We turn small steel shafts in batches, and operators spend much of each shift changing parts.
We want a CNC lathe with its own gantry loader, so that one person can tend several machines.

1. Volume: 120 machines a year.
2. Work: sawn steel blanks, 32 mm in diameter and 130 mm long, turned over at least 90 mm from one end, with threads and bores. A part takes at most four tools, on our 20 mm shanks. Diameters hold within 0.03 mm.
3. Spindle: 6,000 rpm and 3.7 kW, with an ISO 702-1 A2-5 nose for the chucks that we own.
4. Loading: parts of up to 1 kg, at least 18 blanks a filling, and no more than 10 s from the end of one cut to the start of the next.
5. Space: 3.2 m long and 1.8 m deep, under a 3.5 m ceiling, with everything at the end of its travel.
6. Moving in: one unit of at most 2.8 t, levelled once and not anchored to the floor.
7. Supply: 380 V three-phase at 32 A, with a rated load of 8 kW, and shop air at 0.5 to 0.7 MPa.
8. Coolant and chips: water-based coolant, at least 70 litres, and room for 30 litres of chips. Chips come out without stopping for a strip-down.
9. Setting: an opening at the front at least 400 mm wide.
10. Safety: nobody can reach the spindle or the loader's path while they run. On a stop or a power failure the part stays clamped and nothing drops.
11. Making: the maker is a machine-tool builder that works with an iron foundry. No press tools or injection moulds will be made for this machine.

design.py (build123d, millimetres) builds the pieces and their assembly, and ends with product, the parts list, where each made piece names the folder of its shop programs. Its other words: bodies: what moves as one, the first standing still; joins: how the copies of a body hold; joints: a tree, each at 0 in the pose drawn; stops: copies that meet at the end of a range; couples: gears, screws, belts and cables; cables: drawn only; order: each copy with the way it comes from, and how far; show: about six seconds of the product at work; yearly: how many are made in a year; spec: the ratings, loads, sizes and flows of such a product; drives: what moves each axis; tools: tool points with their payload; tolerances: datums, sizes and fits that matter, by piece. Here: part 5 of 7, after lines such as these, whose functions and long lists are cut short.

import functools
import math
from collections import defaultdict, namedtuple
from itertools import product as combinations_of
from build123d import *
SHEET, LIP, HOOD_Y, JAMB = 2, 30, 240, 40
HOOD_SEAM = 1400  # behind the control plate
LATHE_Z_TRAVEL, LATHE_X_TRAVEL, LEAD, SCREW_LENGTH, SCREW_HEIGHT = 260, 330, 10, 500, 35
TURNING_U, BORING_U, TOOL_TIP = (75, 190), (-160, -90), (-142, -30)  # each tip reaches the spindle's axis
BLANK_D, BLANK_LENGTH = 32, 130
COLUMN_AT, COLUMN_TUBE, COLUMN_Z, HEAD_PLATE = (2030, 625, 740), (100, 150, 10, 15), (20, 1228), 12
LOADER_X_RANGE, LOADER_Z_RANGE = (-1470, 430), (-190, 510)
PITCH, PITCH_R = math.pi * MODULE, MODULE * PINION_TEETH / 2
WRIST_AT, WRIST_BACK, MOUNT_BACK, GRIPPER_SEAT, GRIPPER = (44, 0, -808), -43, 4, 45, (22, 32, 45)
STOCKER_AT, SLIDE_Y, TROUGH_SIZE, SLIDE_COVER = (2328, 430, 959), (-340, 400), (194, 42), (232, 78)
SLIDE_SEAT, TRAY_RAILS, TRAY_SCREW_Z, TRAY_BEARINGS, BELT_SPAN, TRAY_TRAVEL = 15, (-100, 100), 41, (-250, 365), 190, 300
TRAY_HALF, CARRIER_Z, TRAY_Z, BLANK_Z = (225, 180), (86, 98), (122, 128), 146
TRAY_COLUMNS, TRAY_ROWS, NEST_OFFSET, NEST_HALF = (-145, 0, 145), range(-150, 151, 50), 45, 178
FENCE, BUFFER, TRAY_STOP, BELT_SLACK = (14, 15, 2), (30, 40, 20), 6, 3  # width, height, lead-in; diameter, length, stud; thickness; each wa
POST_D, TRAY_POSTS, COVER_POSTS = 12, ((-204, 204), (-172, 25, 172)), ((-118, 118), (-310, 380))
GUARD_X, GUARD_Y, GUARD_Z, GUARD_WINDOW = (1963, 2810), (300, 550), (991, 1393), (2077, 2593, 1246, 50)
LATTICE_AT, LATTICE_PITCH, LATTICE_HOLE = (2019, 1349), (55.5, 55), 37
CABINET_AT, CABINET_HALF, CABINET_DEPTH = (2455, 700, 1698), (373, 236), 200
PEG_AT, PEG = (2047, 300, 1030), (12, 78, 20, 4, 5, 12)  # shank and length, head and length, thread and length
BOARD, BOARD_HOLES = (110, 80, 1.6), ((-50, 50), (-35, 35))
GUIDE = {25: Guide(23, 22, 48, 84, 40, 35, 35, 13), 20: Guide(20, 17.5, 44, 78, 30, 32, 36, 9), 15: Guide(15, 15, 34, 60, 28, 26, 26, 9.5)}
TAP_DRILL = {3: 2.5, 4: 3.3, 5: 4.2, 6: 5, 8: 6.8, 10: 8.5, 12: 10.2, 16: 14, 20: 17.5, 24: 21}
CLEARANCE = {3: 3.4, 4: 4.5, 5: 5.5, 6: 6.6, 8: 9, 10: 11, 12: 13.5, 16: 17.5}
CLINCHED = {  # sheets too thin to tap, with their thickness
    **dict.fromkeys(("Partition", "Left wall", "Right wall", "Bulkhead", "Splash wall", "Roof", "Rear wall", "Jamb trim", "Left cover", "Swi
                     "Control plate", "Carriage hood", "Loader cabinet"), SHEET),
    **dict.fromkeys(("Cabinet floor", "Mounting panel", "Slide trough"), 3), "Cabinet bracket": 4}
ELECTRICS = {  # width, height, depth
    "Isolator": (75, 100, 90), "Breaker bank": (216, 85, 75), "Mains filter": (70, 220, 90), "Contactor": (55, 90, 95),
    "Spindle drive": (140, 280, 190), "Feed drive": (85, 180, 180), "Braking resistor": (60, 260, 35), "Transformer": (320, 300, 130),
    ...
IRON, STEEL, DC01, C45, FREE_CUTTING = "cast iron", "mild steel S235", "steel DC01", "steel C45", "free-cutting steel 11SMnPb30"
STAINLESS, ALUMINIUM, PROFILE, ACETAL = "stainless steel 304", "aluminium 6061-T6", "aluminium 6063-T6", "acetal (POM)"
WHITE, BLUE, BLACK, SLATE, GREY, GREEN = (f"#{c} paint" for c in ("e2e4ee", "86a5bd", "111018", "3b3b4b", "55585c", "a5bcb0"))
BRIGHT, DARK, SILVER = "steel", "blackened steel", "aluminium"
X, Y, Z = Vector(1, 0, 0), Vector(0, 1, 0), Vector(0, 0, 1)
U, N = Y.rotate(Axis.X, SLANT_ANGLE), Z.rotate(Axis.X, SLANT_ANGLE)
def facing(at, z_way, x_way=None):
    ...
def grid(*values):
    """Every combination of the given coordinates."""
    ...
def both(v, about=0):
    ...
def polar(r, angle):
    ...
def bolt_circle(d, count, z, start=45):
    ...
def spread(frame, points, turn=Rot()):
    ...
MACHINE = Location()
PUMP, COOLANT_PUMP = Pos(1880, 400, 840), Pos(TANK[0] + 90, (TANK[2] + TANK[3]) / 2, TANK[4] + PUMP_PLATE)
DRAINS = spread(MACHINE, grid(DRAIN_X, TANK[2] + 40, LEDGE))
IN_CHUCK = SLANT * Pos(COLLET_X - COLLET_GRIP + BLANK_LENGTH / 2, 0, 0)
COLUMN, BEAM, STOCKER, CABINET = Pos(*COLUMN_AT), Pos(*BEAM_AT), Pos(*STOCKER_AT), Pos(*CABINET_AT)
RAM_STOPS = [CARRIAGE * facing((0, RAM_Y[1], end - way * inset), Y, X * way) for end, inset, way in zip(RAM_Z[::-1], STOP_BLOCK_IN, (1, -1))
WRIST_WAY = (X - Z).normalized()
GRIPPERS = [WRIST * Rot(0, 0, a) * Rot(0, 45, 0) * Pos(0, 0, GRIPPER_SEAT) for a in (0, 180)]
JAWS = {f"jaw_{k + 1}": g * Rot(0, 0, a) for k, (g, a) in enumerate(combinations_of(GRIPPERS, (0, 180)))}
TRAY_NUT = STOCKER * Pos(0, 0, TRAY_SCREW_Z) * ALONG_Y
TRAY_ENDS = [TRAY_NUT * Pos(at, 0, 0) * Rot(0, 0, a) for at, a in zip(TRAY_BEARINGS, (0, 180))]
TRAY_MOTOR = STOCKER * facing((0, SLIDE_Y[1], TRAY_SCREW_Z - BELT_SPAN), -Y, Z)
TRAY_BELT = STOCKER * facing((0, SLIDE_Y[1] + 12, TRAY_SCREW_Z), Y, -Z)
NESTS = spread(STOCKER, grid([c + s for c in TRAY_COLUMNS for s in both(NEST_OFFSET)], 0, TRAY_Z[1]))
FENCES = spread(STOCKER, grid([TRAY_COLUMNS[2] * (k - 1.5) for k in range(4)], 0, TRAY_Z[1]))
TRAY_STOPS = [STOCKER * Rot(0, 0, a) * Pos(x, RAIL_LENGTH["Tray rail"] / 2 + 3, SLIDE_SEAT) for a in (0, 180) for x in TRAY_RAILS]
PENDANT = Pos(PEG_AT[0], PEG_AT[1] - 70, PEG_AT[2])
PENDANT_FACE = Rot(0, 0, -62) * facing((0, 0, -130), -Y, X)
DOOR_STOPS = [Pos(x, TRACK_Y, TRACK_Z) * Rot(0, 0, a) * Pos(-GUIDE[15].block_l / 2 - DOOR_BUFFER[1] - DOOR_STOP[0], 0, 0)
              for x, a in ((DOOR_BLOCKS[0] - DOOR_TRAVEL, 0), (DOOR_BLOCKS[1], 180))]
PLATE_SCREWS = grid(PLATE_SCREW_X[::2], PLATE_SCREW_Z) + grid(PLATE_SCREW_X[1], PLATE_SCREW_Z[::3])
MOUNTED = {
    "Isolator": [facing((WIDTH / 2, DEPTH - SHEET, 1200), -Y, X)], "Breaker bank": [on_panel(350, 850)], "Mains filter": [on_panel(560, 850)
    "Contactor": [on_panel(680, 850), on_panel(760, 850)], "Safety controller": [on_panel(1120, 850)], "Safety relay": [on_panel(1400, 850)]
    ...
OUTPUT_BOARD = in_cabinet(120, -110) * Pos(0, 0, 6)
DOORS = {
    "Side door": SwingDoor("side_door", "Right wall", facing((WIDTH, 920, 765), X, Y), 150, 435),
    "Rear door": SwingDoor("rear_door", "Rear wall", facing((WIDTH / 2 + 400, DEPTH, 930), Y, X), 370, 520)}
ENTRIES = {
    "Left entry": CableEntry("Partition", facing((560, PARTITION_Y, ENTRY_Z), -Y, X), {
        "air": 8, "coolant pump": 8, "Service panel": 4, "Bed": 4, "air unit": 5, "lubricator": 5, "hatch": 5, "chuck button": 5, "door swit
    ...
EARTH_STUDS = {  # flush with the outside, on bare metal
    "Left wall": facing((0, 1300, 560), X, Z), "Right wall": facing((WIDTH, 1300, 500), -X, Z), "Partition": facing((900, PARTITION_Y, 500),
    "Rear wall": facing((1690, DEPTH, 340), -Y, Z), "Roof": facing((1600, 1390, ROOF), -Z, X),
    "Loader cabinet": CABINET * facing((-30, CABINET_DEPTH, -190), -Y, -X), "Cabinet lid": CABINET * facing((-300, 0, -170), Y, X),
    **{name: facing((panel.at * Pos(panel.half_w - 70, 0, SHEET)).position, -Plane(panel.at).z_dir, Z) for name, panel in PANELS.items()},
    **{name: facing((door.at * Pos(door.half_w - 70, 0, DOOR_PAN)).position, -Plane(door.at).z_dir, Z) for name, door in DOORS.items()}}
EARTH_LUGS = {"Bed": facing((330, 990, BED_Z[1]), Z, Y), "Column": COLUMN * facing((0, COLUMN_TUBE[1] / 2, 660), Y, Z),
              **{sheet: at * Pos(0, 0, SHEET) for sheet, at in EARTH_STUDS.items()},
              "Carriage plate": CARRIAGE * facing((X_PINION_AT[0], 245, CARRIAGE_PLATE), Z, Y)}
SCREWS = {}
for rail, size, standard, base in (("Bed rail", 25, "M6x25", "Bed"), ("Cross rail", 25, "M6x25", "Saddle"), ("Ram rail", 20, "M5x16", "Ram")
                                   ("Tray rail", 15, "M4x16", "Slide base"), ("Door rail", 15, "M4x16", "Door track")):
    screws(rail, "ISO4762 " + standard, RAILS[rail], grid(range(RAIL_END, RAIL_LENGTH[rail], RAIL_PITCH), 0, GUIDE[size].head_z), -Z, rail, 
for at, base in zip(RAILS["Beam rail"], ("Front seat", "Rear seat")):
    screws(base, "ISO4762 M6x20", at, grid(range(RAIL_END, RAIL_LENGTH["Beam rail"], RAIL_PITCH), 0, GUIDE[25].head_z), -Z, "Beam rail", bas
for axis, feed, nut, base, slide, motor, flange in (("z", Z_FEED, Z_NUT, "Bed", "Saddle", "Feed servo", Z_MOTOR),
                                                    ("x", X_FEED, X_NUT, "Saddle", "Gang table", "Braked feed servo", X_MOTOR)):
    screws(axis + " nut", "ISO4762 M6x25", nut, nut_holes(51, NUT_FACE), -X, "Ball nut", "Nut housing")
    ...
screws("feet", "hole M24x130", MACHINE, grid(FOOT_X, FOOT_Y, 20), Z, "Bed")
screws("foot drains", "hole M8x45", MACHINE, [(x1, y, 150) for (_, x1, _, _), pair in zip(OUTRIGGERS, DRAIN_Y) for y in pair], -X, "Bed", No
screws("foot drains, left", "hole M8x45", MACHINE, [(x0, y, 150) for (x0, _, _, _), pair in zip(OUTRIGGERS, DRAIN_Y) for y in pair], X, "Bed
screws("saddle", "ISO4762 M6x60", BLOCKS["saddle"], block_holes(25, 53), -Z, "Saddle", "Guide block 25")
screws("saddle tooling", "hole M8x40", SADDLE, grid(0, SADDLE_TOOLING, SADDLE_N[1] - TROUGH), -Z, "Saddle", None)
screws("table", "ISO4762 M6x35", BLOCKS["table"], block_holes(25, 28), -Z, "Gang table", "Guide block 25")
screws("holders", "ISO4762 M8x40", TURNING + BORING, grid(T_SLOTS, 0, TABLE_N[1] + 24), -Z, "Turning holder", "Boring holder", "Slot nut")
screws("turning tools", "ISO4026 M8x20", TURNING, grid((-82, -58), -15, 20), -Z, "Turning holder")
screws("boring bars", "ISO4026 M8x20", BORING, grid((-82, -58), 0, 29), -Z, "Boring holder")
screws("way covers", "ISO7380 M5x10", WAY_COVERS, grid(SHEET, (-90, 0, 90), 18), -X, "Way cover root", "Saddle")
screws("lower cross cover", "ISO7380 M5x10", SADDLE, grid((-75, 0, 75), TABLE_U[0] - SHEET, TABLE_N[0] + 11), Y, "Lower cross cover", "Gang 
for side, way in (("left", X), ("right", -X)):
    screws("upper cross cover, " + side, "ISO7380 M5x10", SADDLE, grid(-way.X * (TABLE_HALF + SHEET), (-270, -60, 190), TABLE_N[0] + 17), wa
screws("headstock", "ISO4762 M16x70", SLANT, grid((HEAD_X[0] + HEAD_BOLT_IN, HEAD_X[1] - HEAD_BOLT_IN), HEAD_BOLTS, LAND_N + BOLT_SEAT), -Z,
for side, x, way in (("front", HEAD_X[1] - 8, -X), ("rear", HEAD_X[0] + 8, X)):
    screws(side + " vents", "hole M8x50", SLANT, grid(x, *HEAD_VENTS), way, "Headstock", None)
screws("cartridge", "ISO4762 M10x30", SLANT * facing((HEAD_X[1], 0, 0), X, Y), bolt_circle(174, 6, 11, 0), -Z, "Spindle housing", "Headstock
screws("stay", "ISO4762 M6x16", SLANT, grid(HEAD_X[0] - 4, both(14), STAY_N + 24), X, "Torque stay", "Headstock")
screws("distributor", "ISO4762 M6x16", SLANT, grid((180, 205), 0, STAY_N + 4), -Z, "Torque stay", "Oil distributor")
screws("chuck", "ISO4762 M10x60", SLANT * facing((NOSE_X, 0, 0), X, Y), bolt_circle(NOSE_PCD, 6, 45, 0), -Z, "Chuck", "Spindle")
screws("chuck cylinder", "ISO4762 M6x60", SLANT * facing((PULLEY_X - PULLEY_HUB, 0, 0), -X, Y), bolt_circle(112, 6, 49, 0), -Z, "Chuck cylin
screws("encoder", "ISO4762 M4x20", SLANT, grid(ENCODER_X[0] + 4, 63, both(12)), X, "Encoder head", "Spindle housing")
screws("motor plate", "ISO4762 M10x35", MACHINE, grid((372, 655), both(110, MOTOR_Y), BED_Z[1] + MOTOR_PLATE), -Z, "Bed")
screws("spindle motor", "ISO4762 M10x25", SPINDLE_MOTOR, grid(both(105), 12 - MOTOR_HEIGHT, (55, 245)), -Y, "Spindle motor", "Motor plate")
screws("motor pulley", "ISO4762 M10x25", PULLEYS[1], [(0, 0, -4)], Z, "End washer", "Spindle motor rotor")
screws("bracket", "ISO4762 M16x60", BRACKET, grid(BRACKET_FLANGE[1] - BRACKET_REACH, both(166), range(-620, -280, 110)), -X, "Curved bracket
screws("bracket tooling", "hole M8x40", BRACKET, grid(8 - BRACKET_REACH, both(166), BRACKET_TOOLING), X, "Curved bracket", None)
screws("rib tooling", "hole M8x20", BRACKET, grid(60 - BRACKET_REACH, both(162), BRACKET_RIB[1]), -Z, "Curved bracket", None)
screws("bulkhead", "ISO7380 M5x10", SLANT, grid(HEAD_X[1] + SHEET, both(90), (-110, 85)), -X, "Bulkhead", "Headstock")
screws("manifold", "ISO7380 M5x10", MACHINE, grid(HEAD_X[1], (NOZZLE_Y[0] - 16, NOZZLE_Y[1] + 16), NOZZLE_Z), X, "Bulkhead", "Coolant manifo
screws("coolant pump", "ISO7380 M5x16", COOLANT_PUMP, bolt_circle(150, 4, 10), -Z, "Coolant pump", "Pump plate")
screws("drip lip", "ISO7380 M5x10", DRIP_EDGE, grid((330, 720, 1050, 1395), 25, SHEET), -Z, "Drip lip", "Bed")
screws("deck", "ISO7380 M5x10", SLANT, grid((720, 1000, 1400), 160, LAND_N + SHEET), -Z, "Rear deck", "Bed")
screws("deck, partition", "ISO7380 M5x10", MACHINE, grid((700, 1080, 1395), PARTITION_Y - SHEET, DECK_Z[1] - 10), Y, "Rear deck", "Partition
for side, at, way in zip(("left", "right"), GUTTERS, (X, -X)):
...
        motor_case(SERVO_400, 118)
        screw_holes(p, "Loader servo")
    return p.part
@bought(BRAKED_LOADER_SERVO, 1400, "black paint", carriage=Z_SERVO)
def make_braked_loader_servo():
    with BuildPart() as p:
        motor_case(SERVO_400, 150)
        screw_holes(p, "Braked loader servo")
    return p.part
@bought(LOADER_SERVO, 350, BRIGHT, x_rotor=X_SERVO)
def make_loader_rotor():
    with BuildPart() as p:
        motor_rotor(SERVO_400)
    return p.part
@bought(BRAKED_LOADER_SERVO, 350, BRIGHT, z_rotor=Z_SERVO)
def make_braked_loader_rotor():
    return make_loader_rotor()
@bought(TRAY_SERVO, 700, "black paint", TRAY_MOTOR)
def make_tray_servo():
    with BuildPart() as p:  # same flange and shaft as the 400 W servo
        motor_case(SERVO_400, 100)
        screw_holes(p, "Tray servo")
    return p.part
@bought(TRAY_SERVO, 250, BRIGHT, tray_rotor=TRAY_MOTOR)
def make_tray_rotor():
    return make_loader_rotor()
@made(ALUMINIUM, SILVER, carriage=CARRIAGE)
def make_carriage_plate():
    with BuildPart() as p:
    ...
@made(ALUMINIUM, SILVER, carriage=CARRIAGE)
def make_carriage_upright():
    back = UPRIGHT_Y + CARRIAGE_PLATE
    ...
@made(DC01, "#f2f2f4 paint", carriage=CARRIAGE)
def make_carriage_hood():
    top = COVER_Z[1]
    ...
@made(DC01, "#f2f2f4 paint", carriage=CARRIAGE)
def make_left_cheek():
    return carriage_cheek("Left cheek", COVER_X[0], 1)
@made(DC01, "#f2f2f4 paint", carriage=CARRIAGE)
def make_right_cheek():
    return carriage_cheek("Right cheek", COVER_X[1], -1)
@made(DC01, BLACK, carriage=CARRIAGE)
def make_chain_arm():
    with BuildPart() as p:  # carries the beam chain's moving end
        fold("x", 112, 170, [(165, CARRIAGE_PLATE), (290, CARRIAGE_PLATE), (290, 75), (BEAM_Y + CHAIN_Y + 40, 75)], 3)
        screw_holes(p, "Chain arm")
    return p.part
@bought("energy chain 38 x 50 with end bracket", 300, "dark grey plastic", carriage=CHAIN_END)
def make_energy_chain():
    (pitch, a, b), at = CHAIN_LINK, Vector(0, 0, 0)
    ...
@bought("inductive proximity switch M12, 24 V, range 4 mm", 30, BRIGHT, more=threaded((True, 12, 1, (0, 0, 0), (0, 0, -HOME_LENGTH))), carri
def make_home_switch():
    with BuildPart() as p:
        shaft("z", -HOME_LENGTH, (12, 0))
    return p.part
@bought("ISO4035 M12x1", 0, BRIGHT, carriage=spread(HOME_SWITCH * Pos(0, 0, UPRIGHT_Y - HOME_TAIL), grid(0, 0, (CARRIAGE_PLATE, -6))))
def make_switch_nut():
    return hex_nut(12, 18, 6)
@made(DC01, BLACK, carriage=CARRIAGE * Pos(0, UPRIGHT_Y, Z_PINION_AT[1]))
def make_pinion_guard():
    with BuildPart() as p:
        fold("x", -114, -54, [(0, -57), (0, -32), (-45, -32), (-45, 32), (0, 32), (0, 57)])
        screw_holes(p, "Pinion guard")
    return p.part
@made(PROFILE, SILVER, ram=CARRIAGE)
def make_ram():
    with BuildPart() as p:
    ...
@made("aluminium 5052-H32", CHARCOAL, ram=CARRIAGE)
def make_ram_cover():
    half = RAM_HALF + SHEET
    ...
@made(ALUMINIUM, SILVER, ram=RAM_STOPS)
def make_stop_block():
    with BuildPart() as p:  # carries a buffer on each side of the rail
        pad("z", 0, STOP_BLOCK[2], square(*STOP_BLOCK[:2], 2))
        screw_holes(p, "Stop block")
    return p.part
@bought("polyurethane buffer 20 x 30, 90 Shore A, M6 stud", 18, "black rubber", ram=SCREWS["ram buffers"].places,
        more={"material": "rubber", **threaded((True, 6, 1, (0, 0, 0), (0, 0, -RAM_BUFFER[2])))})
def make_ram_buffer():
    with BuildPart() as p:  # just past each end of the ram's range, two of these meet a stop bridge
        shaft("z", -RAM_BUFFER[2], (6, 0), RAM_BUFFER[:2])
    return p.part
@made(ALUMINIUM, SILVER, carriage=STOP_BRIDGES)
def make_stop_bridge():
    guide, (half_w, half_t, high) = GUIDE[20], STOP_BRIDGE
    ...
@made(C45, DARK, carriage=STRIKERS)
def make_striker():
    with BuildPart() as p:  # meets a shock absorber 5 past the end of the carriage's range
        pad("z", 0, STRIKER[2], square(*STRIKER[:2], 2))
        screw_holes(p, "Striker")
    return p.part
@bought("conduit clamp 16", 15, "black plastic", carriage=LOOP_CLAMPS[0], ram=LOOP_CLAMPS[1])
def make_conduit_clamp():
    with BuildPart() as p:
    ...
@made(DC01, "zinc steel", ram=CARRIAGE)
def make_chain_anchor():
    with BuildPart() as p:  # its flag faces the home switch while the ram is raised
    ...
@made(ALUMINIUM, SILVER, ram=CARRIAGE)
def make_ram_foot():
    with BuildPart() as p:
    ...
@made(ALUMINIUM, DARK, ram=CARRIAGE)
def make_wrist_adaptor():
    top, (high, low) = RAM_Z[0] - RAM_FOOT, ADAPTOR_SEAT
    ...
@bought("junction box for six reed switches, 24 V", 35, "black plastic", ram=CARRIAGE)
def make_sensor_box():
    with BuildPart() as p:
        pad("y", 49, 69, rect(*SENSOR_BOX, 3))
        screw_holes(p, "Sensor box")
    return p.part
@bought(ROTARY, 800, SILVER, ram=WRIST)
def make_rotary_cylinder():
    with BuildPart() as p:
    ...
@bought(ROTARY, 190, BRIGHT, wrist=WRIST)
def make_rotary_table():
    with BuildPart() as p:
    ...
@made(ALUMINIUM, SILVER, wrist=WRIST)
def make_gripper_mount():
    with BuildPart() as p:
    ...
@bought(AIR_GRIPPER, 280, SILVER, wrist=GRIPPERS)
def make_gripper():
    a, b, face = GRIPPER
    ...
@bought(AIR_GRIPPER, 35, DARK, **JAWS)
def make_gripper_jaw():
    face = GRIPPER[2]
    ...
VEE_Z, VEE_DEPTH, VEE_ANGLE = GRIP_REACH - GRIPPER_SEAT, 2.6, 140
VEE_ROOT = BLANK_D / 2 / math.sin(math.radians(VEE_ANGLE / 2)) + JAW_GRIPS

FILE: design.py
@made("alloy steel 42CrMo4", DARK, **JAWS)
def make_finger():
    base, lip, mouth = GRIPPER[2] + 4, VEE_ROOT - VEE_DEPTH, VEE_DEPTH * math.tan(math.radians(VEE_ANGLE / 2))
    with BuildPart() as p:
        pad("x", -11, 11, outline([(lip, base), (31.5, base), (31.5, VEE_Z + 13), (lip + 2, VEE_Z + 13), (lip, VEE_Z + 11), (lip, VEE_Z + mouth),
                                   (VEE_ROOT, VEE_Z, 6), (lip, VEE_Z - mouth)]))
        screw_holes(p, "Finger")
    return p.part


# ======== Stocker
ARM_ROOT, ARM_Y = COLUMN_AT[0] + COLUMN_TUBE[0] / 2 - STOCKER_AT[0], COLUMN_AT[1] - STOCKER_AT[1]


@made(STEEL, BLACK, STOCKER)
def make_arm_flange():
    with BuildPart() as p:
        pad("x", ARM_ROOT, ARM_ROOT + 12, rect(*both(62, ARM_Y), -145, -10, 4))
        screw_holes(p, "Arm flange")
    return p.part


@made(STEEL, BLACK, STOCKER)
def make_stocker_arm():
    with BuildPart() as p:
        pad("y", *both(10, ARM_Y), outline([(ARM_ROOT + 12, -10), (ARM_ROOT + 12, -137), (-105, -137, 60), (20, -66, 500), (228, -40), (244, -10)]))
        cut("y", *both(10, ARM_Y), discs(52, (-155, -73)))
    return p.part


@made(STEEL, BLACK, STOCKER)
def make_arm_shelf():
    with BuildPart() as p:
        pad("z", -10, 0, outline([(ARM_ROOT + 2, 270), (ARM_ROOT + 2, 133), (-80, 65, 20), (80, 65, 20), (240, 170, 10), (240, 220, 10), (80, 270, 20)]))
        screw_holes(p, "Arm shelf")
    return p.part


@made(DC01, SLATE, STOCKER)
def make_slide_trough():
    half, high = TROUGH_SIZE
    with BuildPart() as p:
        pan("z", 0, (-half, half, SLIDE_Y[0] + 3, SLIDE_Y[1]), (high + 4, high + 4, high + 4, None), 3)
        screw_holes(p, "Slide trough")
    return p.part


@made(ALUMINIUM, SILVER, STOCKER)
def make_slide_base():
    with BuildPart() as p:
        pad("z", 3, SLIDE_SEAT, rect(-132, 132, SLIDE_Y[0] + 15, SLIDE_Y[1], 4))
        screw_holes(p, "Slide base")
    return p.part


@made(DC01, SLATE, STOCKER)
def make_slide_cover():
    half, top = SLIDE_COVER
    with BuildPart() as p:
        pan("z", top, (-half, half, *SLIDE_Y), (TROUGH_SIZE[1], TROUGH_SIZE[1], TROUGH_SIZE[1], None))
        cut("z", top - SHEET, top, slots(TRAY_TRAVEL + 180, 18, 90, *grid(both(60), 0)))
        cut("x", -half, SHEET - half, discs(8, (-216, top - 14)))
        screw_holes(p, "Slide cover")
    return p.part


COVER_POST_LENGTH, TRAY_POST_LENGTH, POST_THREAD = SLIDE_COVER[1] - SHEET - SLIDE_SEAT, TRAY_Z[0] - CARRIER_Z[1], 14


@made(FREE_CUTTING, "zinc steel", spread(STOCKER, grid(*COVER_POSTS, SLIDE_SEAT)),
      threaded((False, 5, 0.8, (0, 0, 0), (0, 0, POST_THREAD)), (False, 5, 0.8, (0, 0, COVER_POST_LENGTH), (0, 0, COVER_POST_LENGTH - POST_THREAD))))
def make_cover_post():
    with BuildPart() as p:
        shaft("z", 0, (POST_D, COVER_POST_LENGTH))
        bore("z", 0, (5, POST_THREAD), (TAP_DRILL[5], COVER_POST_LENGTH - POST_THREAD), (5, COVER_POST_LENGTH))
    return p.part


@made(FREE_CUTTING, "zinc steel", more=threaded((False, 5, 0.8, (0, 0, 0), (0, 0, TRAY_POST_LENGTH))), tray=spread(STOCKER, grid(*TRAY_POSTS, CARRIER_Z[1])))
def make_tray_post():
    return ring(5, POST_D, TRAY_POST_LENGTH)


TRAY_SCREW = "ball screw 16 x 10 with flanged nut"


@bought(TRAY_SCREW, 950, BRIGHT, tray_screw=TRAY_NUT)
def make_tray_screw():
    front, back = TRAY_BEARINGS
    with BuildPart() as p:
        shaft("x", front - 10, (12, front), (16, back), (12, back + 10), (10, SLIDE_Y[1] + 30))
    return p.part


@bought(TRAY_SCREW, 200, BRIGHT, tray=TRAY_NUT)
def make_tray_nut():
    return flanged_nut("Tray nut", 16, 28, 48, 40, -27, 20, 30)


@made(ALUMINIUM, SILVER, tray=TRAY_NUT)
def make_tray_nut_housing():
    with BuildPart() as p:
        pad("x", -20, 20, rect(-28, 28, -21, 23))
        seat("x", 28, 20, -20)
        screw_holes(p, "Tray nut housing")
    return p.part


@made(ALUMINIUM, SILVER, TRAY_ENDS)
def make_tray_bearing_block():
    with BuildPart() as p:
        pad("x", -16, 0, outline(symmetric([(30, SLIDE_SEAT - TRAY_SCREW_Z), (30, 16), (17, 16, 6), (12, 20)])))
        seat("x", 28, 0, -8)
        cut("x", -16, -8, discs(23))
        screw_holes(p, "Tray bearing block")
    return p.part


@bought("BEARING 6001", 0, BRIGHT, [at * facing((0, 0, 0), -X) for at in TRAY_ENDS])
def make_tray_outer_ring():
    return ring(17.2, 28, 8)


@bought("BEARING 6001", 0, BRIGHT, tray_screw=[at * facing((0, 0, 0), -X) for at in TRAY_ENDS])
def make_tray_inner_ring():
    return ring(12, 17.1, 8)


@made(ALUMINIUM, SILVER, tray=STOCKER)
def make_tray_yoke():
    foot, under, top = SLIDE_SEAT + GUIDE[15].height, TRAY_SCREW_Z + 23, SLIDE_COVER[1] - 5
    with BuildPart() as p:  # its two ribs stand up through the cover
        pad("y", -70, 70, outline(symmetric([(80, under), (80, foot), (120, foot), (120, top), (66, top), (66, CARRIER_Z[0]), (54, CARRIER_Z[0]), (54, top)])))
        screw_holes(p, "Tray yoke")
    return p.part


@made(STEEL, "zinc steel", TRAY_STOPS)
def make_tray_stop():
    with BuildPart() as p:
        fold("x", -18, 18, [(38, 0), (0, 0), (0, 57)], TRAY_STOP)
        screw_holes(p, "Tray stop")
    return p.part


@bought("rubber buffer 30 x 40, M8 stud", 50, "black rubber", SCREWS["buffers"].places, threaded((True, 8, 1.25, (0, 0, 0), (0, 0, -BUFFER[2]))))
def make_buffer():
    with BuildPart() as p:  # the yoke meets two of these 3 past each end of its range
        shaft("z", -BUFFER[2], (8, 0), BUFFER[:2])
    return p.part


@made(ALUMINIUM, DARK, STOCKER)
def make_belt_plate():
    face = SLIDE_Y[1]
    with BuildPart() as p:
        pad("y", face, face + 8, rect(-38, 38, TRAY_SCREW_Z - BELT_SPAN - 36, TRAY_SCREW_Z + 28, 4))
        cut("y", face, face + 8, discs(14, (0, TRAY_SCREW_Z)))
        for d, centres in ((SERVO_400.pilot + 0.1, [(0, 0, 0)]), (CLEARANCE[5], bolt_circle(70, 4, 0))):  # the servo slides down these slots to tension the belt
            cut("y", face, face + 8, slots(d + 2 * BELT_SLACK, d, 90, *[(x, TRAY_SCREW_Z - BELT_SPAN + z) for x, z, _ in centres]))
        screw_holes(p, "Belt plate")
    return p.part


@bought("ISO4032 M5", 0, BRIGHT, spread(TRAY_MOTOR, bolt_circle(70, 4, -8), Rot(180, 0, 0)))
def make_servo_nut():
    return hex_nut(5, 8, 4.7)


@made(DC01, BLACK, STOCKER)
def make_belt_guard():
    with BuildPart() as p:
        pan("y", SLIDE_Y[1] + 38, (-40, 40, TRAY_SCREW_Z - BELT_SPAN - 39, TRAY_SCREW_Z + 31), [SLIDE_Y[1] + 0.2] * 4)
        screw_holes(p, "Belt guard")
    return p.part


TOOTHED_PULLEY_D = 37


def toothed_pulley(name, bore_d, flanges=()):
    with BuildPart() as p:
        shaft("z", 0, (TOOTHED_PULLEY_D, 18), bore=bore_d)
        cut("z", 0, 18, discs(3, *[polar(TOOTHED_PULLEY_D / 2 - 0.5, 7.5 + a) for a in range(0, 360, 15)]))
        for z in flanges:
            shaft("z", z, (43, z + 1), bore=bore_d)
        screw_holes(p, name)
    return p.part


@bought("toothed pulley HTD 5M, 24 teeth, bore 10", 50, SILVER, tray_screw=TRAY_BELT)
def make_screw_pulley():
    return toothed_pulley("Screw pulley", 10, flanges=(0, 17))


@bought("toothed pulley HTD 5M, 24 teeth, bore 14, without flanges", 45, SILVER, tray_rotor=TRAY_BELT * Pos(BELT_SPAN, 0, 0))
def make_servo_pulley():
    return toothed_pulley("Servo pulley", SERVO_400.shaft_d)


@bought("toothed belt HTD 500-5M-15", 30, "black rubber", TRAY_BELT, {"material": "rubber"})
def make_tray_belt():
    return belt(BELT_SPAN, TOOTHED_PULLEY_D, 2, 1.5, 16.5)  # without its teeth


@made(ALUMINIUM, DARK, tray=STOCKER)
def make_tray_carrier():
    with BuildPart() as p:
        pad("z", *CARRIER_Z, square(*TRAY_HALF, 6))
        screw_holes(p, "Tray carrier")
    return p.part


@made(ALUMINIUM, SILVER, tray=STOCKER)
def make_tray():
    with BuildPart() as p:
        pad("z", *TRAY_Z, square(*TRAY_HALF, 6))
        screw_holes(p, "Tray")
    return p.part


@made(ACETAL, "black plastic", tray=NESTS)
def make_nest():
    root, top = BLANK_Z - TRAY_Z[1] - BLANK_D / 2 / math.sin(math.radians(45)), 14
    vees = [(y + way * (z - root), z, r) for y in TRAY_ROWS for way, z, r in ((-1, top, 0), (-1, 1.5, 4), (1, 1.5, 4), (1, top, 0))]
    with BuildPart() as p:
        pad("x", -8, 8, outline([*symmetric([(NEST_HALF, top), (NEST_HALF, 0)]), *vees]))
        screw_holes(p, "Nest")
    return p.part

@made(ACETAL, "black plastic", tray=FENCES)
def make_fence():
    width, height, lead_in = FENCE
    with BuildPart() as p:  # two of these place a blank lengthwise, within 0.5 each way
        pad("z", 0, height, square(width / 2, NEST_HALF))
        chamfer(p.edges().filter_by(Axis.Y).group_by(Axis.Z)[-1], lead_in)
        screw_holes(p, "Fence")
    return p.part


def lattice(start, end, first_column):
    (x0, z0), (across, down), half = LATTICE_AT, LATTICE_PITCH, LATTICE_HOLE / 2
    left, right, top, r = GUARD_WINDOW
    openings = [rect(left, right, GUARD_Z[0] - 2 * r, top, r)]
    for column, row in grid(range(first_column, 14), range(6)):
        if row < 2 or not 0 < column < 11:
            x, z = x0 + column * across, z0 - row * down
            openings.append(outline([(x - half, z - half, 2), (x + half, z - half, 2), (x + half, z + half, 28 if (column, row) == (13, 0) else 2),
                                     (x - half, z + half, 28 if (column, row) == (0, 0) else 2)]))
    cut("y", start, end, *openings)


@made(DC01, WHITE, MACHINE)
def make_guard():
    (x0, x1), (y0, y1) = GUARD_X, GUARD_Y
    with BuildPart() as p:
        fold("z", *GUARD_Z, [(x0, y1 - SHEET), (x0, y0), (x1, y0), (x1, y1 - SHEET)])
        lattice(y0, y0 + SHEET, 0)
        screw_holes(p, "Guard")
    return p.part


@made(DC01, WHITE, MACHINE)
def make_guard_back():
    with BuildPart() as p:
        pad("y", GUARD_Y[1] - SHEET, GUARD_Y[1], rect(*GUARD_X, *GUARD_Z))
        lattice(GUARD_Y[1] - SHEET, GUARD_Y[1], 1)
        screw_holes(p, "Guard back")
    return p.part


@made(DC01, WHITE, MACHINE)
def make_guard_floor():
    x, top = STOCKER_AT[0] + TROUGH_SIZE[0], STOCKER_AT[2] + TROUGH_SIZE[1] - 2
    with BuildPart() as p:  # braces the guard's free end
        fold("y", GUARD_Y[0] + SHEET, GUARD_Y[1] - SHEET, [(x, top - 32), (x, top), (GUARD_X[1] - 6, top)], 3)
        screw_holes(p, "Guard floor")
    return p.part


@made(STEEL, WHITE, Pos(*PEG_AT))
def make_peg_plate():
    with BuildPart() as p:  # spreads a pull on the pendant over the lattice
        pad("y", SHEET, SHEET + 4, rect(-9, 25, -35, 215, 3))
        screw_holes(p, "Peg plate")
    return p.part


@made(FREE_CUTTING, "zinc steel", facing(PEG_AT, Y), threaded((False, PEG[4], 0.8, (0, 0, 0), (0, 0, -PEG[5]))))
def make_pendant_peg():
    d, length, head, head_h, screw, screw_l = PEG
    with BuildPart() as p:
        shaft("z", -length - head_h, (head, -length), (d, 0))
        bore("z", 0, (screw, -screw_l), (TAP_DRILL[screw], -screw_l - 3))
    return p.part


TEACH_PENDANT = "teach pendant 24 V with touch screen, enabling button and two-channel emergency stop"


def pendant_case():
    with BuildPart() as p:
        pad("z", -26, 26, square(58, 98, 18))
        fillet([e for f in p.faces().filter_by(Axis.Z) for e in f.edges()], 8)
        cut("z", 24, 26, rect(-42, 42, -78, 36))
        cut("z", 14, 26, discs(16, (12, 62)))
        for side in (-58, 55):
            cut("x", side, side + 3, slots(30, 7, 90, *grid(range(-66, 40, 16), 0)))  # grip ribs
        shaft("x", 56, (30, 60), (20, 63), at=(0, 56, 0))  # enabling button
    return p.part


@bought(TEACH_PENDANT, 750, "#2d3642 plastic", pendant=PENDANT)
def make_pendant():
    with BuildPart() as p:
        with Locations(PENDANT_FACE):
            add(pendant_case())
        pad("y", -2, 2, slots(58, 22, 90, (0, -18)))
        cut("y", -2, 2, discs(PEG[0] + 1, (0, -0.5)))
    return p.part


@bought(TEACH_PENDANT, 60, "#4a4c48 plastic", pendant=PENDANT * PENDANT_FACE)
def make_pendant_screen():
    with BuildPart() as p:
        pad("z", 24, 25.5, rect(-42, 42, -78, 36))
    return p.part


@bought(TEACH_PENDANT, 25, "#f0502a plastic", pendant=PENDANT * PENDANT_FACE * Pos(12, 62, 26))
def make_pendant_stop():
    with BuildPart() as p:
        spin("z", [(0, -12), (8, -12), (8, 6), (14, 6), (14, 18, 6), (0, 18)])
    return p.part

# ======== Loader cabinet
@made(DC01, WHITE, CABINET)
def make_loader_cabinet():
    a, b = CABINET_HALF
    with BuildPart() as p:
        fold("x", 4 - a, a - SHEET, [(SHEET, b - LIP), (SHEET, b), (CABINET_DEPTH, b), (CABINET_DEPTH, -b), (SHEET, -b), (SHEET, LIP - b)])
        cut("y", CABINET_DEPTH - SHEET, CABINET_DEPTH, discs(4.2, *[tuple(at.position - Vector(CABINET_AT))[::2] for _, at in COPIES["Board standoff"]]))
        earth_hole("Loader cabinet")
        screw_holes(p, "Loader cabinet")
    return p.part


@sealed_entry("Cabinet entry", 120)
def make_cabinet_entry():
    return entry_frame("Cabinet entry")


@made(STEEL, WHITE, CABINET)
def make_cabinet_bracket():
    a, b = CABINET_HALF
    with BuildPart() as p:  # the cabinet's left end
        fold("z", -b, b, [(-a - 85, 0), (4 - a, 0), (4 - a, CABINET_DEPTH)], 4)
        entry_openings("Cabinet bracket")
        screw_holes(p, "Cabinet bracket")
    return p.part


@made(DC01, WHITE, CABINET)
def make_cabinet_end():
    a, b = CABINET_HALF
    with BuildPart() as p:
        pad("x", a - SHEET, a, rect(SHEET, CABINET_DEPTH, -b, b, 4))
        cut("x", a - SHEET, a, vents(100, (-180, -160, -140, 140, 160, 180)))
    return p.part


@made(DC01, WHITE, CABINET)
def make_cabinet_lid():
    with BuildPart() as p:
        pad("y", 0, SHEET, rect(5 - CABINET_HALF[0], CABINET_HALF[0], *both(CABINET_HALF[1]), 4))
        earth_hole("Cabinet lid")
        screw_holes(p, "Cabinet lid")
    return p.part


@made(DC01, WHITE, CABINET)
def make_lid_strip():
    a, b = CABINET_HALF
    with BuildPart() as p:
        pad("y", -SHEET, 0, rect(5 - a, a, b - LIP, b, 2))
        screw_holes(p, "Lid strip")
    return p.part


@bought("STANDOFF M3x8", 0, BRIGHT, spread(OUTPUT_BOARD, grid(*BOARD_HOLES, -8)))
def make_board_standoff():
    return ring(3, 4.2, 8)


@made("FR4", "green", OUTPUT_BOARD)
def make_output_board():
    with BuildPart() as p:  # drives the ram's brake, the air valves and the lamp
        pad("z", 0, BOARD[2], square(BOARD[0] / 2, BOARD[1] / 2))
        cut("z", 0, BOARD[2], discs(3.2, *grid(*BOARD_HOLES)))
    return p.part


# ======== Assembly. Screws on what turns or travels, and all set screws, get medium threadlocker.
SCREW_KINDS = {"ISO4762": "Cap screw", "ISO7380": "Button screw", "ISO4026": "Set screw", "ISO2338": "Dowel"}
ONE_AT_A_TIME = ("z cap", "x cap", "z tail cap", "x tail cap", "chuck cylinder", "bulkhead", "column", "prop top", "beam", "prop angles")  # these stand round a shaft or post
OUT_OF_GUARD = [X * 220, Z * 400]
SCREW_PLACES, SCREW_COPIES, SCREW_HOSTS, BODIES = defaultdict(list), {}, {}, defaultdict(list, frame=[])
for piece, some in COPIES.items():
    for number, (body, _) in enumerate(some, 1):
        BODIES[body].append(f"{piece}-{number}")
for set_name, screw in SCREWS.items():
    norm, size = screw.standard.split()
    if norm in SCREW_KINDS:
        piece = f"{SCREW_KINDS[norm]} {size}"
        PIECES[piece], SCREW_COPIES[set_name] = {"bought": screw.standard}, []
        host = screw.into or screw.through[0]
        for at, frame in zip(screw.places, screw.frames):
            SCREW_PLACES[screw.standard].append(at * Pos(0, 0, -screw.length) if norm == "ISO2338" else at)
            SCREW_COPIES[set_name].append(f"{piece}-{len(SCREW_PLACES[screw.standard])}")
            _, _, number, body = min((place is not frame, (place.position - at.position).length, k, on) for k, (on, place) in enumerate(COPIES[host], 1))
            SCREW_HOSTS[SCREW_COPIES[set_name][-1]] = f"{host}-{number}"
            BODIES[body].append(SCREW_COPIES[set_name][-1])


def places(name):
    return [at for _, at in COPIES[name]]


def copies(name, body=None):
    return [f"{name}-{k}" for k, (on, _) in enumerate(COPIES[name], 1) if body in (None, on)] if name in COPIES else [name]


def put(names, way=Z, travel=150, then=()):
    """One step of the order; a piece's name stands for all its copies."""
    moves = {"path": [list(move) for move in (Vector(way) * travel, *then)]} if then else {"from": list(way), "travel": travel}
    return [{"put": [c for name in (names.split(", ") if isinstance(names, str) else names) for c in copies(name)], **moves}]


def one_by_one(names, *how):
    return [step for name in (copies(names) if isinstance(names, str) else names) for step in put(name, *how)]


def by_way(placed):
    found = defaultdict(list)
    for copy, at in placed:
        found[tuple(round(v, 6) + 0 for v in Plane(at).z_dir)].append(copy)
    return found.items()


def tighten(*sets, then=()):
    return [step for name in sets for way, some in by_way(zip(SCREW_COPIES[name], SCREWS[name].places))
            for step in (one_by_one if name in ONE_AT_A_TIME else put)(some, way, SCREWS[name].length + (10 if then else 5), then)]


def fit(names, way, *sets, travel=150):
    return put(names, way, travel) + tighten(*sets)


def group(name, way, *steps, travel=150, then=()):
    """Built aside, then put in as one."""
    return [{"group": name, "steps": sum(steps, [])}] + put(["@" + name], way, travel, then)


def nuts_in(sheet):
    return [(copy, at) for d, some in CLINCH_PLACES.items() for copy, at in zip(copies(f"Clinch nut {d}"), places(f"Clinch nut {d}"))
            if any(host == sheet and at is place for host, place in some)]


def earthing(host):
    inward = Plane(EARTH_LUGS[host]).z_dir
    lug = put(f"Earth lug-{list(EARTH_LUGS).index(host) + 1}", inward, 15)
    if host not in EARTH_STUDS:
        return lug + tighten(host + " earth")
    k = list(EARTH_STUDS).index(host) + 1
    return put(f"Earth stud-{k}", -inward, 15) + lug + put(f"Earth nut-{k}", inward, 15)


def clinched(sheet, way=Z, **how):
    """A sheet goes in with its nuts and its earth stud already pressed into it."""
    return group(sheet.lower() + " with nuts", way, put(sheet), *[put(nuts, side, 6) for side, nuts in by_way(nuts_in(sheet))],
                 earthing(sheet) if sheet in EARTH_STUDS else [], **how)


def beam_guide(k, base):
    """A rail goes on with its blocks, which are pushed along it to free the screws under them."""
    blocks, (step,) = copies("Guide block 25", "carriage")[k::2], tighten(base)
    half = len(step["put"]) // 2
    return (group(base.lower() + " guide", Z, put(f"Beam rail-{k + 1}"), one_by_one(blocks, X, 800))
            + [{**step, "put": step["put"][:half]}, {**step, "put": step["put"][half:], "aside": dict.fromkeys(blocks, [-1000, 0, 0])}])


def endless(name):
    return [{"put": copies(name), "in_place": "wound"}]  # an endless belt is not wound, but laid slack over its pulleys


def feed_drive(axis, k, way, motor, stop):
    """The nut housing gets its dowels first, bare, with its back on the press table."""
    housing = group(axis + " nut housing", -way, put(f"Nut housing-{k}", N), tighten(axis + " nut dowels"), travel=500)
    return group(
        axis + " feed drive", N,
        put(f"Ball screw-{k}, Ball nut-{k}"), housing, tighten(axis + " nut"), put(f"{stop}-1", way, 200), put(f"Bearing cap-{2 * k - 1}", way),
        put(f"Thrust outer rings-{k}, Thrust inner rings-{k}", way), fit(f"Thrust housing-{k}", way, axis + " cap"), put(f"Lock nut-{k}", way),
        put(f"{stop}-2", -way), put(f"Bearing cap-{2 * k}", -way), put(f"Tail outer ring-{k}, Tail inner ring-{k}", -way), fit(f"Tail block-{k}", -way, axis + " tail cap"),
        put(f"Coupling-{k}", way), fit(f"Motor flange-{k}", way, axis + " flange", axis + " flange dowels"), fit(motor, way, axis + " motor")
    ) + tighten(axis + " supports")


def pin_drive(axis, k):
    return tighten(axis + " dowels") + fit(f"Coupling cover-{k}", N, axis + " coupling cover")


def saddle_aside(steps):
    """The screw's supports are aligned to the saddle's nut at each end of its travel; then the saddle stands clear of the thrust housing."""
    moved = ["Saddle-1", "Nut housing-1", "Ball nut-1", *copies("Guide block 25", "saddle"),
             *[copy for name in ("saddle", "z nut", "z nut housing", "z nut dowels") for copy in SCREW_COPIES[name]]]
    return [{**step, "aside": dict.fromkeys(moved, [-LATHE_Z_TRAVEL, 0, 0])} for step in steps]


def rack_drive(axis, k, way, motor):
    return fit(f"Gearbox case-{k}, Gearbox output-{k}, Gearbox input-{k}", way, axis + " gearbox") + fit(motor, way, axis + " servo")


def ram_stop(end, k, **how):
    """A stop block goes on with its two buffers already screwed in."""
    buffers = copies("Ram buffer")[2 * k:2 * k + 2]
    return group(end + " stop block", Y, put(f"Stop block-{k + 1}"), put(buffers, Plane(RAM_STOPS[k]).y_dir, 20), **how) + tighten(end + " ram stop")


def units_on(base, way):
    return [step for name, screw in SCREWS.items() if screw.into == base and name[:-2] in MOUNTED for step in fit(name, way, name)]


def wall_screws(wall):
    return tighten(*[name for name in SCREWS if name.startswith(wall)])


def hang(name):
    """A door gets its hinges and its latch, is screwed on from inside the wall, and gets its cam."""
    (body, _, at, _, _), cam = DOORS[name], DOORS[name].body + "_cam"
    out, k = Plane(at).z_dir, 2 * list(DOORS).index(name)
    seal = put(copies("Door seal", body), -out, 30) if copies("Door seal", body) else []
    return group(name.lower(), out, put(name), *[put(f"Hinge-{n}, Hinge wing-{n}", Plane(at).x_dir, 30) for n in (k + 1, k + 2)], earthing(name), seal,
                 put(copies("Latch", body) + copies("Latch spindle", cam), out, 40), put(copies("Panel nut", body), -out, 30), travel=60
                 ) + tighten(name) + fit(copies("Latch cam", cam), -out, name + " cam", travel=20)


ORDER = sum([
    put("Bed"), *[group(f"foot {k}", -Z, put(f"Levelling foot-{k}"), put(f"Foot nut-{k}")) for k in (1, 2, 3, 4)], earthing("Bed"),
    fit("Bed rail", N, "Bed rail"), one_by_one(copies("Guide block 25", "saddle"), X, 450), feed_drive("z", 1, X, "Feed servo, Feed rotor", "Bed stop ring"),
    fit("Saddle", N, "saddle", "z nut housing"), saddle_aside(pin_drive("z", 1)),
    fit("Cross rail", N, "Cross rail"), one_by_one(copies("Guide block 25", "table"), U, 450), feed_drive("x", 2, U, "Braked feed servo, Braked feed rotor", "Cross stop ring"),
    pin_drive("x", 2), fit("Gang table", N, "table", "x nut housing"), put("Slot nut", -U, 520), fit("Lower cross cover", N, "lower cross cover"),
    fit("Upper cross cover", N, "upper cross cover, left", "upper cross cover, right"), fit("Turning holder, Boring holder", N, "holders"),
    fit("Turning tool, Boring bar", -X, "turning tools", "boring bars"),
    group("left way cover", N, put("Way cover root-1"), put("Way cover-1", N)), group("right way cover", N, put("Way cover root-2"), put("Way cover-2", N)), tighten("way covers"),
    group("headstock", N, put("Headstock"), fit("Spindle housing, Spindle bearing, Spindle", X, "cartridge", travel=450), fit("Encoder ring, Encoder head", -X, "encoder"),
          put("Spindle pulley", -X), put("Spindle nut", -X), fit("Chuck cylinder, Chuck piston, Oil distributor", -X, "chuck cylinder"), put("Draw tube", X, 520),
          fit("Chuck", X, "chuck"), group("collet", X, put("Collet"), put("Work stop", -X)), put("Collet key", N, 60), put("Blank-1", X)), tighten("headstock", "headstock dowels"),
    fit("Motor plate", Z, "motor plate"), fit("Spindle motor, Spindle motor rotor", Z, "spindle motor"), put("Motor pulley", -X), fit("End washer", -X, "motor pulley"),
    endless("Spindle belt"), fit("Torque stay", N, "stay", "distributor"),
    fit("End gutter-1", -X, "left gutter"), put("End gutter-2", X), tighten("right gutter", then=[Z * 40, X * 400]),
    fit("Curved bracket", X, "bracket", "bracket dowels"), put("Eye bolt"),
    clinched("Bulkhead", X, travel=280, then=[N * 600]), tighten("bulkhead"), put("Grommet-3", X), fit("Motor cover", X, "motor cover"), fit("Coolant manifold", X, "manifold"),
    fit("Drip lip", -U, "drip lip"), fit("Rear deck", X, "deck", travel=900),
    group("splash wall", N, clinched("Splash wall"), put("Front liner", -X), travel=600), tighten("splash wall"),
    group("tank", -Y, put("Tank floor"), one_by_one("Tank wall"), put("Tank screen", Z, 400), put("Pan runner", Z, 200), put("Pump plate"),
          put("Drain cock", -Z), put("Panel nut-3", Z, 30, [COOLANT_PUMP.position - DRAINS[0].position - Z * 80, Z * 150]), put("Panel nut-4, Panel nut-5", Z, 400),
          fit("Coolant pump", Z, "coolant pump", travel=400), travel=400),
    put("Hose valve-1, Short hose, Nozzle-1", X), put("Hose valve-2, Long hose, Nozzle-2", X),
    fit("Base bar", -Y, "base bar"), clinched("Cabinet floor"), tighten("floor"), fit("Transformer", Z, "transformer"),
    group("partition", Z, clinched("Partition"), units_on("Partition", -Y), fit("Seam strip", -Y, "seam strip"),
          *[fit(name, -Y, name) for name, entry in ENTRIES.items() if entry.wall == "Partition"]), tighten("deck, partition", then=[X * 15 - Y * 40, Z * 600]),
    group("switchgear", Y, clinched("Mounting panel"), units_on("Mounting panel", Y)),
    group("apron", -Y, put("Sill bar"), fit("Apron", -Y, "apron"), put("Sill"), fit("Door guide", Z, "sill")), fit("Kick plate", -Y, "kick plate"),
    group("door", -X, put("Door track"), fit("Door rail", Z, "Door rail"), one_by_one(copies("Guide block 15", "door"), X, 650),
          *[group(f"door stop {k}", Z, put(f"Door stop-{k}"), put(f"Door buffer-{k}", Plane(at).x_dir, 20)) for k, at in enumerate(DOOR_STOPS, 1)], tighten("door stops"),
          group("door leaf", Z, put("Door skin"), put("Window stud", -Y), group("door sheet", Y, put("Door"), put("Door shoe", Y), put("Lock tongue", -Z), travel=250),
                put("Window", Y), put("Window glass", Y), put("Window frame", Y), put("Window nut", Y), put("Handle post", -Y), fit("Handle", -Y, "handle"), fit("Door tag", Z, "door tag")),
          tighten("door"), travel=1800), fit("Door lock, Lock bolt", Y, "door lock"),
    group("left shell", -X, clinched("Left wall"), clinched("Left cover", X), clinched("Jamb trim", X), tighten("trim"), fit("Door switch", -Z, "door switch"),
          group("service panel", -X, put("Service panel"), put("Panel tongue", X, 40), earthing("Service panel")), tighten("Service panel"),
          fit("Filter fan", -X, "Filter fan"),
          put("Air coupling", -X), put("Panel nut-2", X), put("Box gland", -Y), put("Gland nut", Y), travel=650),
    wall_screws("Left wall"),
    group("right shell", Z, clinched("Right wall"), put("Right cover", -X), put("Control hood"), put("Hood cheek", -Z), put("Side box", X), put("Plate standoff", Y),
          hang("Side door"), fit("Outlet filter", X, "Outlet filter"), travel=1450),
    wall_screws("Right wall"), put("Grommet-2", X), put("Chip pan", X, 1150),
    group("roof", Z, clinched("Roof"), one_by_one("Coaming"), put("Grommet-1, Conduit gland"),
          group("hatch", Z, put("Hatch"), put("Hatch arm"), put("Hatch guide-1", -Y), put("Hatch guide-2", Y),
                group("hatch drive", -X, put("Hatch cylinder, Piston rod"), put("Rod nut-1", X)), put("Rod nut-2", X)), tighten("hatch guides", "hatch cylinder")),
    [{"put": copies("Cable tie"), "in_place": "tied"}],
    tighten("roof, Left wall", "roof, Right wall", "roof, Bulkhead", "roof, Splash wall", "roof, Partition"),
    group("rear wall", Y, clinched("Rear wall"), units_on("Rear wall", -Y),
          group("rear panel", Y, put("Rear panel"), put("Panel gasket", -Y, 30), earthing("Rear panel")), tighten("Rear panel"), hang("Rear door")),
    tighten("rear, Left wall", "rear, Right wall", "rear, roof"), fit("Mains inlet", Y, "inlet"),
    clinched("Switch box", -Y), tighten("box base"), group("box lid", Z, put("Switch box lid"), put("Chuck button"), put("Panel nut-1", -Z)), tighten("box top", "box front"),
    clinched("Control plate", -Y), tighten("control plate"), fit([name for name in COPIES if PIECES[name].get("bought") == CNC], -Y, "control"),
    group("hydraulic pump", X, put("Pump bracket"), fit("Hydraulic pump", X, "hydraulic pump")), tighten("pump bracket"),
    group("column", Z, put("Column foot"), put("Column"), put("Column rib"), put("Column head"), put("Left gusset, Right gusset", -Y)), tighten("column", "column dowels"),
    group("tie", -Y, put("Tie"), put("Tie rib", -Y)), tighten("tie", "tie foot"), earthing("Column"),
    group("right prop", Y, put("Prop sleeve"), put("Prop stud", -Z), put("Prop pin")), tighten("prop foot", "prop head", "prop lock"),
    put("Left prop"), fit("Prop angle", Z, "prop sides", "prop angles"), fit("Prop bracket", Z, "prop bracket"),
    group("beam", Z, put("Beam"), put("Front seat, Rear seat"), put("Beam end"), put("Chain tray")), tighten("beam", "prop top"),
    beam_guide(0, "Front seat"), beam_guide(1, "Rear seat"), fit("Beam rack", Z, "Beam rack"),
    *[group(f"shock absorber {k}", way, put(f"Shock absorber-{k}"), put(f"Shock nut-{2 * k - 1}", -way)) + put(f"Shock nut-{2 * k}", -way) for k, way in ((1, X), (2, -X))],
    fit("Beam cover", -Y, "beam cover, left", "beam cover, right"), put("Lamp base, Green lens, Amber lens, Red lens"),
    group("stocker arm", X, put("Arm flange"), put("Stocker arm", X), put("Arm shelf")), tighten("arm"),
    group("tray slide", Z, clinched("Slide trough"), put("Slide base"), fit("Tray rail", Z, "Tray rail"), one_by_one(copies("Guide block 15", "tray"), Y, 500),
          fit("Cover post", Z, "cover posts"),
          group("tray screw", Z, put("Tray screw, Tray nut"), fit("Tray nut housing", -Y, "tray nut", travel=320), put("Tray outer ring-1, Tray inner ring-1", -Y),
                put("Tray outer ring-2, Tray inner ring-2", Y), put("Tray bearing block-1", -Y), put("Tray bearing block-2", Y)), tighten("tray bearings"),
          fit("Tray yoke", Z, "yoke", "tray nut housing"), fit("Belt plate", Y, "belt plate"), fit("Tray servo, Tray rotor", -Y, "tray servo"), one_by_one("Servo nut", Y, 20),
          *[group(f"tray stop {k}", Z, put(f"Tray stop-{k}"), put(f"Buffer-{k}", -Plane(at).y_dir)) for k, at in enumerate(TRAY_STOPS, 1)], tighten("tray stops"),
          fit("Screw pulley, Servo pulley", Y, "screw pulley", "servo pulley"), endless("Tray belt"),
          fit("Belt guard", Y, "belt guard, left", "belt guard, right")), tighten("slide"),
    fit("Slide cover", Z, "slide cover"), group("carrier", Z, put("Tray carrier"), fit("Tray post", Z, "tray posts"), travel=60), tighten("carrier"),
    group("tray", -Y, put("Tray"), fit("Nest", Z, "nests"), fit("Fence", Z, "fences"), travel=400), tighten("tray"), put(copies("Blank", "tray"), Z, 40),
    group("guard", -Y, put("Guard"), put("Peg plate", Y), put("Guard floor", Y), put("Guard back", Y)), tighten("guard", "guard floor"),
    group("pendant", -Y, put("Pendant, Pendant screen, Pendant stop"), put("Pendant peg", -Y)), tighten("peg"),
    group("carriage", Z, put("Carriage plate"), earthing("Carriage plate"), rack_drive("x", 1, Z, "Loader servo, Loader rotor"), fit("Pinion-1", -Z, "x pinion"),
          fit("Striker", -Z, "strikers"),
          group("upright", -Y, put("Carriage upright"), fit("Guide block 20", -Y, "ram blocks"), fit("Stop bridge", -Y, "stop bridges")),
          tighten("upright", "upright dowels"), travel=300), tighten("carriage"),
    rack_drive("z", 2, Y, "Braked loader servo, Braked loader rotor"), units_on("Carriage upright", Y),
    group("chain", Z, put("Chain arm"), fit("Energy chain", Z, "chain")), tighten("chain arm"),
    put("Home switch", Y, 55), put("Switch nut-1", Y, 20), put("Switch nut-2", -Y, 35), fit(copies("Conduit clamp", "carriage"), -Y, "carriage clamp"),
    group("ram", Z, put("Ram"), fit("Ram rail", Y, "Ram rail"), ram_stop("upper", 0), fit("Ram cover", -Y, "ram cover, left", "ram cover, right"),
          fit("Chain anchor", X, "chain anchor"), fit(copies("Conduit clamp", "ram"), X, "ram clamp"), fit("Ram rack", Y, "Ram rack"), travel=1000),
    fit("Pinion-2", -Y, "z pinion"), fit("Pinion guard", -Y, "pinion guard"),
    put("Ram foot", -Z, 20, OUT_OF_GUARD), tighten("ram foot", then=OUT_OF_GUARD),
    group("head", -Z, put("Wrist adaptor"), fit("Sensor box", Y, "sensor box"), fit("Rotary cylinder, Rotary table", WRIST_WAY, "rotary table"), fit("Gripper mount", WRIST_WAY, "mount dowel", "mount"),
          put("Gripper-1, Gripper jaw-1", -Z), put("Gripper jaw-2", -Y), put("Gripper-2, Gripper jaw-3", X), put("Gripper jaw-4", Y), tighten("grippers"),
          put("Finger-1, Finger-2", -Z), put("Finger-3, Finger-4", X), tighten("fingers"), travel=20, then=OUT_OF_GUARD),
    tighten("adaptor dowel", "adaptor, front"), tighten("adaptor, rear", then=[Y * 30, X * 220]), ram_stop("lower", 1, travel=30, then=[X * 150]),
    fit("Left cheek", -X, "Left cheek, upright", "Left cheek, plate"), fit("Right cheek", X, "Right cheek, upright", "Right cheek, plate"),
    clinched("Carriage hood", travel=650), tighten("Left cheek, top", "Right cheek, top"),
    group("loader cabinet", Y, clinched("Loader cabinet"), clinched("Cabinet bracket", -X), put("Cabinet end", X), fit("Cabinet entry", -X, "Cabinet entry"), put("Board standoff", Y),
          units_on("Loader cabinet", -Y), fit("Output board", -Y, "board"), clinched("Cabinet lid", -Y), tighten("cabinet lid"), fit("Lid strip", -Y, "lid strip")), tighten("cabinet"),
], [])

WELDS = [  # MIG; the sheet-metal seams are stitched and ground, the way covers and the door's shoe spot welded
    ("Way cover-1", "Way cover root-1"), ("Way cover-2", "Way cover root-2"), ("Tank wall", "Tank floor"), ("Tank wall-1", "Tank wall-2"), ("Pump plate", "Tank wall"),
    ("Left cover", "Left wall"), ("Right cover", "Right wall"), ("Control hood", "Right cover"), ("Control hood", "Right wall"), ("Hood cheek", "Control hood"),
    ("Side box", "Right wall"), ("Coaming", "Roof"), ("Column", "Column foot"), ("Column rib", "Column"), ("Column rib", "Column foot"), ("Column head", "Column"),
    ("Left gusset", "Column"), ("Left gusset", "Column head"), ("Right gusset", "Column"), ("Right gusset", "Column head"),
    ("Front seat", "Beam"), ("Rear seat", "Beam"), ("Beam end", "Beam"), ("Chain tray", "Beam end"),
    ("Stocker arm", "Arm flange"), ("Arm shelf", "Stocker arm"), ("Arm shelf", "Arm flange"), ("Guard back", "Guard"),
    ("Cabinet bracket", "Loader cabinet"), ("Cabinet end", "Loader cabinet"), ("Guard floor", "Guard"), ("Guard floor", "Guard back"),
    ("Peg plate", "Guard"), ("Door shoe", "Door"), ("Hatch arm", "Hatch"), ("Lock tongue", "Door"), ("Panel tongue", "Service panel"), ("Front liner", "Splash wall"), ("Tie rib", "Tie"),
    ("Tank screen", "Tank wall"), ("Pan runner-1", "Tank wall-2"), ("Pan runner-2", "Tank wall-1"),
    *[(wing, name) for name, door in DOORS.items() for wing in copies("Hinge wing", door.body)]]
# Dowels are m6 and bearing journals k5, drawn at their nominal size
PRESSED = [("Window stud", "Door skin"), ("Board standoff", "Loader cabinet"), ("Tray inner ring", "Tray screw"),
           *[(pin, host) for pin, host in SCREW_HOSTS.items() if pin.startswith("Dowel")],
           *[(nut, sheet) for sheet in CLINCHED for nut, _ in nuts_in(sheet)], *zip(copies("Earth stud"), EARTH_STUDS),
           *[(f"Plate standoff-{k}", "Control hood" if z > HOOD_SEAM else "Right cover") for k, (_, z) in enumerate(PLATE_SCREWS, 1)],
           *zip(copies("Tail inner ring"), copies("Ball screw")), *zip(copies("Bed stop ring") + copies("Cross stop ring"), copies("Bearing cap")), ("Encoder ring", "Spindle")]
# The hubs' slits and clamp screws are not drawn, and the collet holds the blank only while the piston pulls
CLAMPED = [("Coupling-1", "Ball screw-1"), ("Coupling-1", "Feed rotor"), ("Coupling-2", "Ball screw-2"), ("Coupling-2", "Braked feed rotor"),
           ("Gearbox input-1", "Loader rotor-1"), ("Gearbox input-2", "Braked loader rotor"), ("Collet", "Blank-1")]
RESTING = [("Tank floor", "Bed"), *[(blank, f"Nest-{2 * (k // len(TRAY_ROWS)) + side}") for k, blank in enumerate(copies("Blank", "tray")) for side in (1, 2)]]
# Grommets hold by a rubber lip that is pushed through the hole
SNAPPED = [("Conduit gland", "Roof"), *zip(copies("Grommet"), ("Roof", "Right wall", "Bulkhead"))]
GLUED, TIED = [("Door seal", "Rear door"), ("Panel gasket", "Rear panel")], [("Cable tie", "Hatch cylinder")]
JOINS = [[a, b, kind] for kind, pairs in (("weld", WELDS), ("press", PRESSED), ("clamp", CLAMPED), ("rests", RESTING), ("snap", SNAPPED), ("glue", GLUED), ("tie", TIED))
         for first, second in pairs for a in copies(first) for b in copies(second)]


def joint(name, kind, on, moves, frame, way, span=None, **more):
    return {"name": name, "type": kind, "on": on, "moves": moves, "at": list(frame.position), "axis": list(way), **({"range": list(span)} if span else {}), **more}


def couple(follows, drive, ratio, *between, **more):
    return {"follows": follows, "drive": drive, **({"ratio": ratio} if ratio else {}), "between": list(between), **more}


def drive(name, fixed, moving, rated, peak, speed, brake=False):
    return {"joint": name, "by": [fixed, moving], "rated": rated, "peak": peak, "speed": speed, "brake": brake}


PINION_TURN = math.degrees(1 / PITCH_R)  # degrees a millimetre
GRIP_AT = (GRIPPERS[0] * Pos(0, 0, VEE_Z)).position
TO_TRAY = Vector(STOCKER_AT) + Vector(TRAY_COLUMNS[1], 0, BLANK_Z) - GRIP_AT
TO_CHUCK = IN_CHUCK.position - GRIP_AT
TO_CUT = BLANK_D / 2 + 0.1 - TURNING_U[0] - TOOL_TIP[1]
RAISED = LOADER_Z_RANGE[1] - 10


def cable(d, corners, finish="black rubber"):
    """A cable through corners that it rounds. A corner is a point on the frame, or (body, point)."""
    corners = [(c[0], Vector(c[1])) if isinstance(c, tuple) and len(c) == 2 else ("frame", Vector(c)) for c in corners]
    runs = list(zip(corners, corners[1:]))
    lengths, through = [(b - a).length for (_, a), (_, b) in runs], []
    rounded = [0, *[min(BEND, before / 2, after / 2) for before, after in zip(lengths, lengths[1:])], 0]
    for k, ((on_a, a), (on_b, b)) in enumerate(runs):
        way = (b - a).normalized()
        start, end = a + way * rounded[k], b - way * rounded[k + 1]
        ends = [(on_a, start), (on_b, end)] if (end - start).length > lengths[k] / 3 else [(on_b, (start + end) / 2)]
        ends = [(on_a, a), *ends[1:]] if k == 0 else [*ends[:-1], (on_b, b)] if k == len(corners) - 2 else ends
        through += [[on, list(at), list(way)] for on, at in ends]
    return {"d": d, "finish": finish, "through": through}


def terminal(copy, lane, across=0, out=0.55):
    """From a unit's terminal straight up or down to the wiring lane at that height."""
    name, number = copy.rsplit("-", 1)
    at, (_, h, d) = MOUNTED[name][int(number) - 1], ELECTRICS[name]
    start = (at * Pos(across, math.copysign(h / 2, lane - at.position.Z), out * d)).position
    return [start, Vector(start.X, start.Y, lane)]


def jumper(d, first, second, lane, across=(0, 0)):
    return cable(d, terminal(first, lane, across[0]) + terminal(second, lane, across[1])[::-1])
